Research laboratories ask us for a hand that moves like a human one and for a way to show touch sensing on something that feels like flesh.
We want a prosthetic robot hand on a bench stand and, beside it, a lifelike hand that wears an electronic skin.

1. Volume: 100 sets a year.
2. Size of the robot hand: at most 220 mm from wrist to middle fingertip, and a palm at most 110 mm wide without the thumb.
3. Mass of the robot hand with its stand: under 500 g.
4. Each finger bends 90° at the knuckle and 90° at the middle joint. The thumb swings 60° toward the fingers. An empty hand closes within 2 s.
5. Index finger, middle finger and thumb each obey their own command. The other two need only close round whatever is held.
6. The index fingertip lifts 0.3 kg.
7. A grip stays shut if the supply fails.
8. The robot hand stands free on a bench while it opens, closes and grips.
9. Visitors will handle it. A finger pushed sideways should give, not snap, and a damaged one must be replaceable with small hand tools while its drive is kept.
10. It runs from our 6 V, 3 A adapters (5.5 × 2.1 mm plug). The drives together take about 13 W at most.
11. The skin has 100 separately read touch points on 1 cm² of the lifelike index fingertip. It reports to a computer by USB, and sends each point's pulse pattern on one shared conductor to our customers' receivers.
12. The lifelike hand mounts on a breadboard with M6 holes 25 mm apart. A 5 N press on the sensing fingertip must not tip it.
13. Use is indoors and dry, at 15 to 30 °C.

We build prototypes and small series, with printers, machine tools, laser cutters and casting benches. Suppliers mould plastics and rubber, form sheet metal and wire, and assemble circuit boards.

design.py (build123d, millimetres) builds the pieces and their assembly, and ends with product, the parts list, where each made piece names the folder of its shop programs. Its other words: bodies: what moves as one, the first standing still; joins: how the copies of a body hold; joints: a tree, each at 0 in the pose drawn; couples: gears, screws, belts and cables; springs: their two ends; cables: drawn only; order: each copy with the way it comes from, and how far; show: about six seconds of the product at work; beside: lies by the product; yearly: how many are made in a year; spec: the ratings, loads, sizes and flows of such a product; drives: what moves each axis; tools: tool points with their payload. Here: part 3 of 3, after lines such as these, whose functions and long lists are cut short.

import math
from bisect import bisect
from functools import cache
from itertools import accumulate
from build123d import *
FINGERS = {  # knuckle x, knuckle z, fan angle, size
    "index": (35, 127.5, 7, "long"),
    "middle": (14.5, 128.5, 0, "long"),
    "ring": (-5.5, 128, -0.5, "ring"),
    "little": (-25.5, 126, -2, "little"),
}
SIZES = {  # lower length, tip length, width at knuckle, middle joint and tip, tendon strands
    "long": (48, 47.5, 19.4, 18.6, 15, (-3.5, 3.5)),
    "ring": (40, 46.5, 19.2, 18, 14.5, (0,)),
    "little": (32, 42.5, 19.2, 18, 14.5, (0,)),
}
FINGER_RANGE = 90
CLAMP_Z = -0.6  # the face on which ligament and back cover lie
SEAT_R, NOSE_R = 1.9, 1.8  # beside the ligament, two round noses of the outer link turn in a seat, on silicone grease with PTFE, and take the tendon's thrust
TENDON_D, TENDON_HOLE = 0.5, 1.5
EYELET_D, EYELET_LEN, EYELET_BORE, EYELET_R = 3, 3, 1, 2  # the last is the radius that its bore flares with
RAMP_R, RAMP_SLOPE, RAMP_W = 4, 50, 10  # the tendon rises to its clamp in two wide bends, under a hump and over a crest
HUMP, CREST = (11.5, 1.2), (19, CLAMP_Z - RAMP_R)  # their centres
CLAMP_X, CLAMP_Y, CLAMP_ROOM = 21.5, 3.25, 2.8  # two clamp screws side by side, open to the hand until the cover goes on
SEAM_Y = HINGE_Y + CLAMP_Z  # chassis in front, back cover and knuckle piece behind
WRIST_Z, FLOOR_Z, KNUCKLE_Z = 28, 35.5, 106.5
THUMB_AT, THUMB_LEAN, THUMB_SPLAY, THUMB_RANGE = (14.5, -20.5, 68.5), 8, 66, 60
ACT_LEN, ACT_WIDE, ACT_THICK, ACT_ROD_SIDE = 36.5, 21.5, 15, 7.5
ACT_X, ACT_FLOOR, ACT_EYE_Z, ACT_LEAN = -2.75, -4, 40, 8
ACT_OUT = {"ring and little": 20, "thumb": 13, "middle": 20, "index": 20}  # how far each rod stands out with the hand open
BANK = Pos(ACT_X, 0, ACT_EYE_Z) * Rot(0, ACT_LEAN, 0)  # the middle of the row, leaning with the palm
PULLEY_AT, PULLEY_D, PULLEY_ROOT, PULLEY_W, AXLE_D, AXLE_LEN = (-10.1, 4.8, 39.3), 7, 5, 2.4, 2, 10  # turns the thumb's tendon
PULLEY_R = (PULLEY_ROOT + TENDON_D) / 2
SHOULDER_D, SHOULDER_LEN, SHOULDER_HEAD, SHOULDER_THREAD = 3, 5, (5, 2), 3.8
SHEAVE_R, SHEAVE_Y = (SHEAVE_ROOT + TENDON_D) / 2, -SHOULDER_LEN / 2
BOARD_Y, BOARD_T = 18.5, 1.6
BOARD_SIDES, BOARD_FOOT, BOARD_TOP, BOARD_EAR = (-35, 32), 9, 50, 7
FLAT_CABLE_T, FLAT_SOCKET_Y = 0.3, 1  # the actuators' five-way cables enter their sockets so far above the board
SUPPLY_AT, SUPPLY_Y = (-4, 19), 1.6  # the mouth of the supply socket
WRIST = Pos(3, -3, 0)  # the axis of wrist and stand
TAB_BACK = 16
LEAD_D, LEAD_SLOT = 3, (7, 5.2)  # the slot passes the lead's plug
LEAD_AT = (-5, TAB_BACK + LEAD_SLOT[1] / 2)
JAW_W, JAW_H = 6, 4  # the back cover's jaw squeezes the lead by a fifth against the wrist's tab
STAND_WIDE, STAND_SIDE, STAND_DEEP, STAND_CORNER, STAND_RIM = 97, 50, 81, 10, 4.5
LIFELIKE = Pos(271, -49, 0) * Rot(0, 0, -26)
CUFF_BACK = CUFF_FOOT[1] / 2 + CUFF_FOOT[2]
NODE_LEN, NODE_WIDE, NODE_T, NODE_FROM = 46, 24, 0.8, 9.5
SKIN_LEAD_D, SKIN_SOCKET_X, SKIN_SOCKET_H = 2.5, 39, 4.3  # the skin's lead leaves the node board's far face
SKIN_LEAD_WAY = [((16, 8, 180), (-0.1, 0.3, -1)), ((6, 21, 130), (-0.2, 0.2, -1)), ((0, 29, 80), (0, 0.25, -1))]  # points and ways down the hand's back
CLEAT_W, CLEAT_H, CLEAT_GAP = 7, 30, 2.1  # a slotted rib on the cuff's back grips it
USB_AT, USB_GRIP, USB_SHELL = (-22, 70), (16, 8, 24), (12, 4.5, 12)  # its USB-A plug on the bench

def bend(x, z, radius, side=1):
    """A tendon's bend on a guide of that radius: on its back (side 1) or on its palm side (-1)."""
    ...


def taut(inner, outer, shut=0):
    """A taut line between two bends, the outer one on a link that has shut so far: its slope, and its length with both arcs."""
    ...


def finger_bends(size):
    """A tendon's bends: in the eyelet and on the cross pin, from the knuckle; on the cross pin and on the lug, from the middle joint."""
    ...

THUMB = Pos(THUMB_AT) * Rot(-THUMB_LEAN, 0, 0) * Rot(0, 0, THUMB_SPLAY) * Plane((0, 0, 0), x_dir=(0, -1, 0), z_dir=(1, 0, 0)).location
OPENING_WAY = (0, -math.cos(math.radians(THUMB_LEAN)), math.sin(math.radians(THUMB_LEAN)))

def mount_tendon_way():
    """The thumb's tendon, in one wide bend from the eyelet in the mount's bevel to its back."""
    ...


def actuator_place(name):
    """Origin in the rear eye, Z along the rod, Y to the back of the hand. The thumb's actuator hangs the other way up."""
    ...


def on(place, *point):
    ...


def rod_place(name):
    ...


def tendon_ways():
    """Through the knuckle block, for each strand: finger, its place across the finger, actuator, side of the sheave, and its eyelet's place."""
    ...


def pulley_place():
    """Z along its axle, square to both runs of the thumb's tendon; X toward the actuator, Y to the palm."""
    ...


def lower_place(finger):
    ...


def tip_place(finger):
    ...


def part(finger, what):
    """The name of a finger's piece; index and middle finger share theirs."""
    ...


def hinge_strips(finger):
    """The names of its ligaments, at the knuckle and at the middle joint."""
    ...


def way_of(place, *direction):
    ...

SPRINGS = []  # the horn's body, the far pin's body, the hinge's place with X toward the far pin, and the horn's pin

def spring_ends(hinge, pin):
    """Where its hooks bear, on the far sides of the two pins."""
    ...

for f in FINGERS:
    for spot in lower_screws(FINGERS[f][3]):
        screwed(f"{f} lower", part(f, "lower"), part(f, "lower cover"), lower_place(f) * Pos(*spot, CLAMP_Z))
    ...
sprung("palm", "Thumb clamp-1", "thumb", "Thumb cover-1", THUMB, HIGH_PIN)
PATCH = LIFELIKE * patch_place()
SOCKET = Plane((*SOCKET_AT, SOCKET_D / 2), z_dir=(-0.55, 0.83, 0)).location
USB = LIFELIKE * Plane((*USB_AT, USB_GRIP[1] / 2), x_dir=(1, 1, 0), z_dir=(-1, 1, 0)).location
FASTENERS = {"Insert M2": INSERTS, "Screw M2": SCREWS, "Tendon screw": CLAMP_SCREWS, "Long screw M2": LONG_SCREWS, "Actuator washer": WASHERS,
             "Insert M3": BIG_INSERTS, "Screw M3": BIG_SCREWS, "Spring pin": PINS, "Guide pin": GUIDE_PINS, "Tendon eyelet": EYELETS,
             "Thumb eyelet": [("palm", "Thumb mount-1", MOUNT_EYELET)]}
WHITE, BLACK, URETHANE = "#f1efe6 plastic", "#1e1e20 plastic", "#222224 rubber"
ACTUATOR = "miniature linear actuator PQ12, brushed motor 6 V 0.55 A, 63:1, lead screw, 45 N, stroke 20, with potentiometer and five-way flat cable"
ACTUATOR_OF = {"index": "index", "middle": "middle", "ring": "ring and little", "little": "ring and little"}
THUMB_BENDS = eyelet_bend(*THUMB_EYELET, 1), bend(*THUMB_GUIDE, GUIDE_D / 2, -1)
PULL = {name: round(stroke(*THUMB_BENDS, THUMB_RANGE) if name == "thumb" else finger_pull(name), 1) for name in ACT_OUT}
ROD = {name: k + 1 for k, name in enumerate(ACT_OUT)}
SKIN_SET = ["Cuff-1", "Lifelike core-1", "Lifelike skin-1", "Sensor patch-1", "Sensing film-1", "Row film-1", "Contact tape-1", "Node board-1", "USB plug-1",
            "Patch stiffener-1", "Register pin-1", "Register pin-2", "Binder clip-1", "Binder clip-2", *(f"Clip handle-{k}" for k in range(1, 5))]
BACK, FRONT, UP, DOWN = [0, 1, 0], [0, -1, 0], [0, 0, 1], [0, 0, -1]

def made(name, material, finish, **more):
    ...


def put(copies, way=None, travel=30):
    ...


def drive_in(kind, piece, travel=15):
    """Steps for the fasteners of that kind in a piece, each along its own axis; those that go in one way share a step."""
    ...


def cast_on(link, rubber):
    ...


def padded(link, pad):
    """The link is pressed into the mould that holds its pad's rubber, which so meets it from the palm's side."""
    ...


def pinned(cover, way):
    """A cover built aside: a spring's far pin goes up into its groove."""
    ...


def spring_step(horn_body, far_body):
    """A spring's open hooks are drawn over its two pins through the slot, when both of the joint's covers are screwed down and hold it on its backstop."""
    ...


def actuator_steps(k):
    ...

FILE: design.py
def finger_steps(f):
    """Each pair of noses is greased and laid in the lower half of its seat, and the next cover shuts the seat over it. The tendon is threaded slack before the knuckle piece goes on."""
    lower, cover, tip, (knuckle_strip, middle_strip) = part(f, "lower"), part(f, "lower cover"), part(f, "tip"), hinge_strips(f)
    return [{"group": f"{f} cover", "steps": [put(cover), *drive_in("Spring pin", cover)]},
            {"group": f"{f} tip", "steps": [*padded(tip, part(f, "tip pad")), *drive_in("Insert M2", tip), put(middle_strip, BACK)]},
            {"group": f"{f} finger", "steps": [
                *padded(lower, part(f, "lower pad")), *drive_in("Insert M2", lower), *drive_in("Guide pin", lower, 20), put(knuckle_strip, BACK), put(f"@{f} tip", BACK),
                put(f"@{f} cover", BACK), *drive_in("Screw M2", cover)]},
            put(f"@{f} finger", BACK, 40)]


def tip_steps(f):
    """With the rod run out and the finger held straight, the tendon is wound round its two screws on the open tip, drawn taut and clamped.
    Then the cover's noses are slid into their seat, and the springs go on last."""
    cover = part(f, "tip cover")
    return [*drive_in("Tendon screw", part(f, "tip")), pinned(cover, FRONT),
            {"put": [f"@{cover}"], "path": [list(way_of(tip_place(f), SEAT_R + 0.3, 0, 0)), [0, 30, 0]]}, *drive_in("Screw M2", cover),
            spring_step(f"{f} lower", "palm"), spring_step(f"{f} lower", f"{f} tip")]


def thumb_steps():
    """Its tendon is clamped on the open thumb, threaded through mount and chassis, and later tied round the rod's sheave."""
    back = way_of(THUMB, 0, 0, 1)
    return [pinned("Thumb cover-1", -back),
            {"group": "thumb tip", "steps": [
                *cast_on("Thumb-1", "Thumb pad-1"), *drive_in("Insert M2", "Thumb-1"), *drive_in("Guide pin", "Thumb-1", 30), put("Thumb ligament-1", back),
                *drive_in("Tendon screw", "Thumb-1"), put("@Thumb cover-1", back), *drive_in("Screw M2", "Thumb cover-1")]},
            {"group": "thumb clamp", "steps": [put("Thumb clamp-1"), *drive_in("Spring pin", "Thumb clamp-1")]},
            {"group": "thumb", "steps": [
                put("Thumb mount-1"), *drive_in("Insert M2", "Thumb mount-1"), *drive_in("Thumb eyelet", "Thumb mount-1"), put("@thumb tip", back, 40),
                put("@thumb clamp", back), *drive_in("Screw M2", "Thumb clamp-1"), spring_step("palm", "thumb")]},
            put("@thumb", OPENING_WAY, 40), *drive_in("Screw M2", "Thumb mount-1", 30)]


def point(body, place, at, way):
    return [body, list(on(place, *at)), list(way_of(place, *way).normalized())]


def touch(body, place, guide, slope, y):
    """Where a tendon that runs toward the palm at that slope touches a guide."""
    x, z, r = guide
    return point(body, place, (x - r * math.sin(slope), y, z + r * math.cos(slope)), (-math.cos(slope), 0, -math.sin(slope)))


def span(inner_body, outer_body, place, inner, outer, y):
    slope = taut(inner, outer)[0]
    return [touch(outer_body, place, outer, slope, y), touch(inner_body, place, inner, slope, y)]


def from_clamp(body, place, y, under):
    """A tendon from the shank of its clamp screw, over the crest and down the ramp to the bend that it passes under."""
    beside, crest = math.copysign(CLAMP_Y + 1 + TENDON_D / 2, y) if y else CLAMP_Y - 1 - TENDON_D / 2, bend(*CREST, RAMP_R)
    slope = taut(under, crest)[0]
    return [point(body, place, (CLAMP_X, beside, CLAMP_Z + TENDON_D / 2), (-1, 0, 0)), touch(body, place, crest, slope, (y + beside) / 2), touch(body, place, under, slope, y)]


def to_sheave(name, side, eyelet):
    """A strand from the lower mouth of its eyelet to its side of the sheave."""
    rod, throat = rod_place(name), on(eyelet, 0, 0, -0.4)
    x, _, z = (rod.inverse() * Pos(throat)).position
    lean = math.atan2(x, z) - side * math.asin(SHEAVE_R / math.hypot(x, z))
    rim = on(rod, side * SHEAVE_R * math.cos(lean), SHEAVE_Y, -side * SHEAVE_R * math.sin(lean))
    way = (rim - throat).normalized()
    return [["palm", list(throat + way * EYELET_LEN / 2), list(way)], [f"{name} rod", list(rim), list(way)]]


def finger_tendon(name):
    """One line from a fingertip down round the rod's sheave and up again, to the same tip or to its neighbour's."""
    strands, hump = [], bend(*HUMP, RAMP_R, -1)
    for f, y, actuator, side, eyelet in tendon_ways():
        if actuator == name:
            (knuckle, middle), lower, tip = finger_bends(FINGERS[f][3]), f"{f} lower", f"{f} tip"
            strands.append((side, [*from_clamp(tip, tip_place(f), y, hump), touch(tip, tip_place(f), hump, 0, y), *span(lower, tip, tip_place(f), *middle, y),
                                   *span("palm", lower, lower_place(f), *knuckle, y), *to_sheave(name, side, eyelet)]))
    (side, first), (_, second) = strands
    turn = point(f"{name} rod", rod_place(name), (0, SHEAVE_Y, -SHEAVE_R), (-side, 0, 0))
    return [*first, turn, *([body, at, [-v for v in way]] for body, at, way in reversed(second))]


def thumb_tendon():
    way, guide = mount_tendon_way(), THUMB_BENDS[1]
    groove = [point("palm", pulley_place(), (PULLEY_R * math.cos(a), PULLEY_R * math.sin(a), 0), (-math.sin(a), math.cos(a), 0)) for a in map(math.radians, (120, 195, 270))]
    loop = [point("thumb rod", rod_place("thumb"), (SHEAVE_R * math.sin(a), SHEAVE_Y, SHEAVE_R * math.cos(a)), (math.cos(a), 0, -math.sin(a))) for a in map(math.radians, (75, 145, 215, 285))]
    return [*from_clamp("thumb", THUMB, 0, guide), *span("palm", "thumb", THUMB, *THUMB_BENDS, 0), *(["palm", list(way @ t), list(way % t)] for t in (0.1, 0.35, 0.65, 1)), *groove, *loop]


def row_u(name):
    return (BANK.inverse() * actuator_place(name)).position.X


def flat_cable(name):
    """From the actuator's back, round the board's edge, into its socket."""
    edge, way = (BOARD_TOP, -1) if name == "thumb" else (BOARD_FOOT, 1)
    u, y = row_u(name), BOARD_Y + BOARD_T + FLAT_SOCKET_Y
    return [point("palm", BANK, (u, ACT_FLOOR + ACT_WIDE, edge - 1.8 * way), BACK), point("palm", BANK, (u, y - 1.5, edge - 1.8 * way), BACK),
            point("palm", BANK, (u, y, edge - 0.3 * way), (0, 0, way)), point("palm", BANK, (u, y, edge + 3 * way), (0, 0, way))]


def supply_lead():
    (u, v), (x, y), floor, high = SUPPLY_AT, LEAD_AT, LEAD_D / 2, BOARD_Y + BOARD_T + SUPPLY_Y
    jaws = (TAB_BACK + SEAM_Y - WRIST.position.Y) / 2
    return [point("palm", BANK, (u, high, v), DOWN), point("palm", BANK, (u + 1, high, BOARD_FOOT), (0.2, 0, -1)),
            point("palm", WRIST, (x, jaws, WRIST_Z + JAW_H), DOWN), point("palm", WRIST, (x, jaws, WRIST_Z), DOWN),
            point("palm", WRIST, (x, y - 0.5, floor + 10), DOWN), point("palm", WRIST, (x, y + 10, floor), BACK),
            point("palm", WRIST, (x, STAND_DEEP / 2 + 2, floor), BACK), point("palm", SOCKET, (0, 0, 0), (0, 0, 1))]


def skin_lead():
    """From the node board's far face, down the back of the lifelike hand and through the cuff's cleat to its plug."""
    x, cleat = NODE_FROM + SKIN_SOCKET_X, CUFF_BACK - SKIN_LEAD_D / 2 - 0.4
    return [point("palm", PATCH, (x, NODE_T / 2 + SKIN_SOCKET_H, 0), (0, 1, 0)), point("palm", PATCH, (x - 9, 14, -3), (-1, 0.1, -0.4)), point("palm", PATCH, (22, 16, -16), (-0.6, 0.1, -1)),
            *(point("palm", LIFELIKE, at, way) for at, way in SKIN_LEAD_WAY), *(point("palm", LIFELIKE, (0, cleat, z), DOWN) for z in (CLEAT_H, CLEAT_H / 2)),
            point("palm", LIFELIKE, (0, CUFF_BACK + 6, USB_GRIP[1] / 2), (0, 1, -0.3)), point("palm", USB, (0, 0, 0), UP)]


pieces = {
    **made("Chassis", "PLA", WHITE), **made("Palm pad", "rubber", URETHANE), **made("Knuckle piece", "PLA", BLACK), **made("Back cover", "PLA", BLACK),
    **made("Finger ligament", "TPU", URETHANE, flexible=True), **made("Wrist", "PLA", BLACK), **made("Stand", "PLA", BLACK),
    **made("Thumb mount", "PLA", BLACK), **made("Thumb clamp", "PLA", BLACK), **made("Thumb ligament", "TPU", URETHANE, flexible=True),
    **made("Thumb", "PLA", WHITE), **made("Thumb cover", "PLA", WHITE), **made("Thumb pad", "rubber", URETHANE),
    **made("Control board", "FR4", "green"), **made("Return spring", "spring steel", "steel"),
    **made("Cuff", "PLA", "#666a64 plastic"), **made("Lifelike core", "PLA", WHITE), **made("Lifelike skin", "silicone", "#bd8355 rubber"),
    **made("Sensor patch", "PET", "#8f9078 plastic", flexible=True), **made("Patch stiffener", "PET", "#d9cba6 plastic", flexible=True), **made("Node board", "FR4", "#5a2c14 plastic"),
    **made("Sensing film", "rubber", "#3c4038 rubber"), **made("Row film", "PET", "#d9cba6 plastic", flexible=True),
    "Contact tape": {"bought": "Z-axis conductive adhesive tape, 0.1 mm", "material": "acrylic", "finish": "grey plastic", "grams": 0.005, "flexible": True},
    "USB plug": {"bought": "USB-A plug, 5 V 0.5 A, moulded on a 2.5 mm four-core lead with an SH plug", "material": "PVC", "finish": "black plastic", "grams": 7},
    "Thumb pulley": {"bought": "miniature cord pulley 7 x 2.4, bore 2", "material": "acetal (POM)", "finish": "white plastic", "grams": 0.1},
    "Rod sheave": {"bought": "miniature cord sheave 6 x 2.4, bore 3", "material": "brass C360", "finish": "brass", "grams": 0.3},
    "Sheave screw": {"bought": "shoulder screw 3 x 5, thread M2", "material": "stainless steel 303", "finish": "steel", "grams": 0.6,
                     "threads": [{"male": True, "d": 2, "pitch": 0.4, "from": [0, 0, -SHOULDER_LEN], "to": [0, 0, -SHOULDER_LEN - SHOULDER_THREAD]}]},
    "Tendon eyelet": {"bought": "polished alumina thread eyelet 3 x 3, bore 1", "material": "ceramic", "finish": "white plastic", "grams": 0.06},
    "Thumb eyelet": {"bought": "polished black alumina thread eyelet 3 x 3, bore 1", "material": "ceramic", "finish": "black plastic", "grams": 0.06},
    "Actuator case": {"bought": ACTUATOR, "material": "PA6-GF30", "finish": "black plastic", "grams": 13},
    "Actuator rod": {"bought": ACTUATOR, "material": "PA6-GF30", "finish": "grey plastic", "grams": 2},

    "Supply socket": {"bought": "inline DC barrel socket 5.5 x 2.1, 6 V 3 A supply, on a two-core lead with a 3.5 A Pico-Lock plug", "material": "PVC", "finish": "black plastic", "grams": 8},
    "Spring pin": {"bought": "ISO2338 1.5x10"}, "Pulley axle": {"bought": "ISO2338 2x10"},
    "Guide pin": {"bought": "ISO2338 2.5x12"}, "Register pin": {"bought": "ISO2338 1x4"}, "Sheave nut": {"bought": "ISO4032 M2"},
    "Insert M2": {"bought": "INSERT M2x4"}, "Screw M2": {"bought": "ISO4762 M2x6"}, "Tendon screw": {"bought": "ISO7045 M2x4"},
    "Long screw M2": {"bought": "ISO4762 M2x8"}, "Actuator washer": {"bought": "ISO7089 M2"},
    "Insert M3": {"bought": "INSERT M3x6"}, "Screw M3": {"bought": "ISO7380 M3x10"},
    "Binder clip": {"bought": "binder clip 19 mm", "material": "spring steel", "finish": "nickel", "grams": 1.5, "flexible": True},
    "Clip handle": {"bought": "binder clip 19 mm", "material": "spring steel", "finish": "nickel", "grams": 0.4, "flexible": True},
}
for size in SIZES:
    for what in ("lower", "lower cover", "tip", "tip cover"):
        pieces |= made(f"{size.capitalize()} finger {what}", "PLA", WHITE)
    for what in ("lower pad", "tip pad"):
        pieces |= made(f"{size.capitalize()} finger {what}", "rubber", URETHANE)

bodies = {"palm": ["Chassis-1"], "thumb": ["Thumb-1", "Thumb cover-1", "Thumb pad-1"], "pulley": ["Thumb pulley-1"],
          **{f"{name} rod": [f"{what}-{k}" for what in ("Actuator rod", "Rod sheave", "Sheave screw", "Sheave nut")] for name, k in ROD.items()}}
joints = [{"name": f"{name} pull", "type": "slide", "on": "palm", "moves": f"{name} rod", "at": list(rod_place(name).position), "axis": list(way_of(rod_place(name), 0, 0, -1)), "range": [0, PULL[name]]}
          for name in ACT_OUT]
joints.append({"name": "thumb base", "type": "hinge", "on": "palm", "moves": "thumb", "at": list(THUMB_AT), "axis": list(way_of(THUMB, 0, 1, 0)), "range": [0, THUMB_RANGE], "flexes": "Thumb ligament-1"})
joints.append({"name": "thumb pulley", "type": "hinge", "on": "palm", "moves": "pulley", "at": list(PULLEY_AT), "axis": list(way_of(pulley_place(), 0, 0, 1))})
# One tendon closes both joints of a finger, which share its stroke as the grasped thing lets them; ring and little finger share one sliding line.
# The couples give the even share, which a free finger keeps within 16 degrees, and a fingertip that lands on thumb or palm stalls its actuator
couples = [{"follows": "thumb base", "drive": "thumb pull", "ratio": THUMB_RANGE / PULL["thumb"], "cable": True}]
joins = [["Palm pad-1", "Chassis-1", "overmould"], ["Thumb pad-1", "Thumb-1", "overmould"], ["Pulley axle-1", "Chassis-1", "glue"],
         ["Sensing film-1", "Sensor patch-1", "glue"], ["Contact tape-1", "Sensor patch-1", "glue"], ["Row film-1", "Contact tape-1", "glue"],
         ["Lifelike skin-1", "Lifelike core-1", "overmould"], ["Lifelike skin-1", "Cuff-1", "press"], ["Sensor patch-1", "Lifelike skin-1", "clamp"],
         ["Patch stiffener-1", "Sensor patch-1", "glue"], ["Register pin-1", "Node board-1", "glue"], ["Register pin-2", "Node board-1", "glue"],
         ["Binder clip-1", "Patch stiffener-1", "clamp"], ["Binder clip-2", "Patch stiffener-1", "clamp"], ["Binder clip-1", "Node board-1", "clamp"]]
for f in FINGERS:
    bodies[f"{f} lower"] = [part(f, what) for what in ("lower", "lower cover", "lower pad")] + hinge_strips(f)
    bodies[f"{f} tip"] = [part(f, what) for what in ("tip", "tip cover", "tip pad")]
    joins += [[part(f, f"{link} pad"), part(f, link), "overmould"] for link in ("lower", "tip")]
    hinges = ((f"{f} knuckle", "palm", f"{f} lower", lower_place(f)), (f"{f} middle joint", f"{f} lower", f"{f} tip", tip_place(f)))
    for (joint, base, moves, place), strip in zip(hinges, hinge_strips(f)):
        joints.append({"name": joint, "type": "hinge", "on": base, "moves": moves, "at": list(place.position), "axis": list(way_of(place, 0, 1, 0)), "range": [0, FINGER_RANGE], "flexes": strip})
        couples.append({"follows": joint, "drive": f"{ACTUATOR_OF[f]} pull", "ratio": FINGER_RANGE / PULL[ACTUATOR_OF[f]], "cable": True})
for k, (_, body, *_) in enumerate(SPRINGS):
    bodies[body].append(f"Return spring-{k + 1}")
for kind, rows in FASTENERS.items():
    for k, (body, host, _) in enumerate(rows):
        bodies[body].append(f"{kind}-{k + 1}")
        if kind.startswith("Insert"):  # knurled, and melted into their holes
            joins.append([f"{kind}-{k + 1}", host, "press"])
        elif kind.endswith(("pin", "eyelet")):
            joins.append([f"{kind}-{k + 1}", host, "glue"])

product = {
    "name": "Prosthetic robot hand with electronic skin",
    "yearly": 100,
    "pieces": pieces,
    "bodies": bodies,
    "joins": joins,
    "joints": joints,
    "couples": couples,
    # The rated load on the straight index finger asks 42 N, springs and the greased joints' friction counted, of the 45 N that its actuator lifts; with the finger half shut, about the rated 30 N.
    "drives": [{"joint": f"{name} pull", "by": [f"Actuator case-{k}", f"Actuator rod-{k}"], "rated": 30, "peak": 45, "speed": 15} for name, k in ROD.items()],
    "tools": [{"on": part("index", "tip pad"), "at": list(on(tip_place("index"), 36, 0, -9)), "payload_kg": 0.3}],
    "springs": [{"copy": f"Return spring-{k + 1}", "from": [a, list(spring_ends(hinge, pin)[0])], "to": [b, list(spring_ends(hinge, pin)[1])]} for k, (a, b, hinge, pin) in enumerate(SPRINGS)],
    # Supply: 6 V, 3 A from an outside adapter, by the supply lead to J1 (3.5 A), then through a resettable fuse that holds 1.25 A and trips at 2.5 A,
    # and a MOSFET that blocks a reversed plug. The board bears a 9 or 12 V adapter; a higher one makes its clamp diode trip the fuse.
    #   Motor rail, 6 V: two DRV8848, four bridges, each limited to 0.6 A by its shunt. The motors stall at 0.55 A, 2.2 A together, for half a second at most.
    #   Logic rail, 3.3 V, 60 mA from a linear regulator: controller, motion sensor, status light, the four potentiometers.
    # Each actuator's motor and potentiometer: its own five-way flat cable, to J2 (ring and little), J3 (thumb), J4 (middle), J5 (index).
    # There are no brakes and no stop button: the controller puts the bridges to sleep on a stall or a fault.
    # Skin: 5 V, 40 mA from a computer's USB port, by the skin lead to the node board's J5 and its 3.3 V regulator. The board scans the patch's ten rows (J3)
    # and ten columns (J4) and reports each touch by that lead; it also sends each sensor's pulse pattern on the one shared conductor at J1, for a pulse receiver.
    # Tendons are braided polyethylene, 0.5 mm and 250 N. Their knots and turns round the screws, and the flat cables' spare length, which is folded under
    # the back cover, are left out
    "cables": [*({"d": TENDON_D, "finish": "white cord", "through": thumb_tendon() if name == "thumb" else finger_tendon(name)} for name in ACT_OUT),
               *({"d": FLAT_CABLE_T, "finish": "#b5651d plastic", "through": flat_cable(name)} for name in ACT_OUT),
               {"d": LEAD_D, "finish": "black rubber", "through": supply_lead()}, {"d": SKIN_LEAD_D, "finish": "black rubber", "through": skin_lead()}],
    "beside": SKIN_SET,
    "order": [
        *cast_on("Chassis-1", "Palm pad-1"), *drive_in("Insert M2", "Chassis-1"), *drive_in("Tendon eyelet", "Chassis-1"),
        put("Thumb pulley-1", way_of(pulley_place(), 0, -1, 0)),
        {"put": ["Pulley axle-1"], "path": [list(way_of(pulley_place(), 0, 0, AXLE_LEN + 0.5)), [0, 24, 0]]},
        *thumb_steps(),
        {"group": "wrist", "steps": [put("Wrist-1"), *drive_in("Insert M3", "Wrist-1")]}, put("@wrist", BACK, 60), *drive_in("Long screw M2", "Wrist-1"),
        *(step for k in ROD.values() for step in actuator_steps(k)), *drive_in("Actuator washer", "Chassis-1"), *drive_in("Long screw M2", "Chassis-1"),
        *(step for f in FINGERS for step in finger_steps(f)),
        pinned("Knuckle piece-1", FRONT), put("@Knuckle piece-1", BACK), *drive_in("Screw M2", "Knuckle piece-1"),
        *(step for f in FINGERS for step in tip_steps(f)),
        put("Control board-1", BACK), *drive_in("Screw M2", "Control board-1"), put("Stand-1", DOWN), *drive_in("Screw M3", "Stand-1", 30),
        put("Supply socket-1", UP),  # its lead goes up through stand and wrist to the board
        put("Back cover-1", BACK), *drive_in("Screw M2", "Back cover-1"),
        put("Cuff-1", UP),
        {"group": "lifelike hand", "steps": cast_on("Lifelike core-1", "Lifelike skin-1")}, put("@lifelike hand", UP, 60),
        {"group": "patch", "steps": [put("Sensor patch-1"), *(put(layer, way_of(PATCH, 0, 0, 1), 20) for layer in ("Patch stiffener-1", "Sensing film-1", "Contact tape-1", "Row film-1"))]},
        put("@patch", way_of(PATCH, 0, 0, 1), 35), put("Node board-1", way_of(PATCH, 1, 0, 0)), put(["Register pin-1", "Register pin-2"], way_of(PATCH, 0, 1, 0), 10),
        *(step for k, side in ((1, 1), (2, -1)) for step in (
            {"group": f"clip {k}", "steps": [put([f"Binder clip-{k}", f"Clip handle-{2 * k - 1}", f"Clip handle-{2 * k}"])]}, put(f"@clip {k}", way_of(PATCH, 0, 0, side), 15))),
        put("USB plug-1", UP),  # its lead is plugged into the node board and pressed into the cleat
    ],
    "show": [{"move": {"index pull": 12.4, "thumb pull": 6.3}, "seconds": 1},
             {"move": {"index pull": 0, "thumb pull": 0}, "seconds": 1},
             {"move": {"index pull": 12.3, "middle pull": 13, "ring and little pull": 15.7, "thumb pull": 7.4}, "seconds": 1.2},
             {"move": {"index pull": 0, "middle pull": 15.5, "ring and little pull": 16.2, "thumb pull": 4.1}, "seconds": 1.2},
             {"move": {"middle pull": 0, "ring and little pull": 0, "thumb pull": 0}, "seconds": 1.4}],
    "spec": {"grams": 371 + 60, "volts": 6, "watts": 13},
}
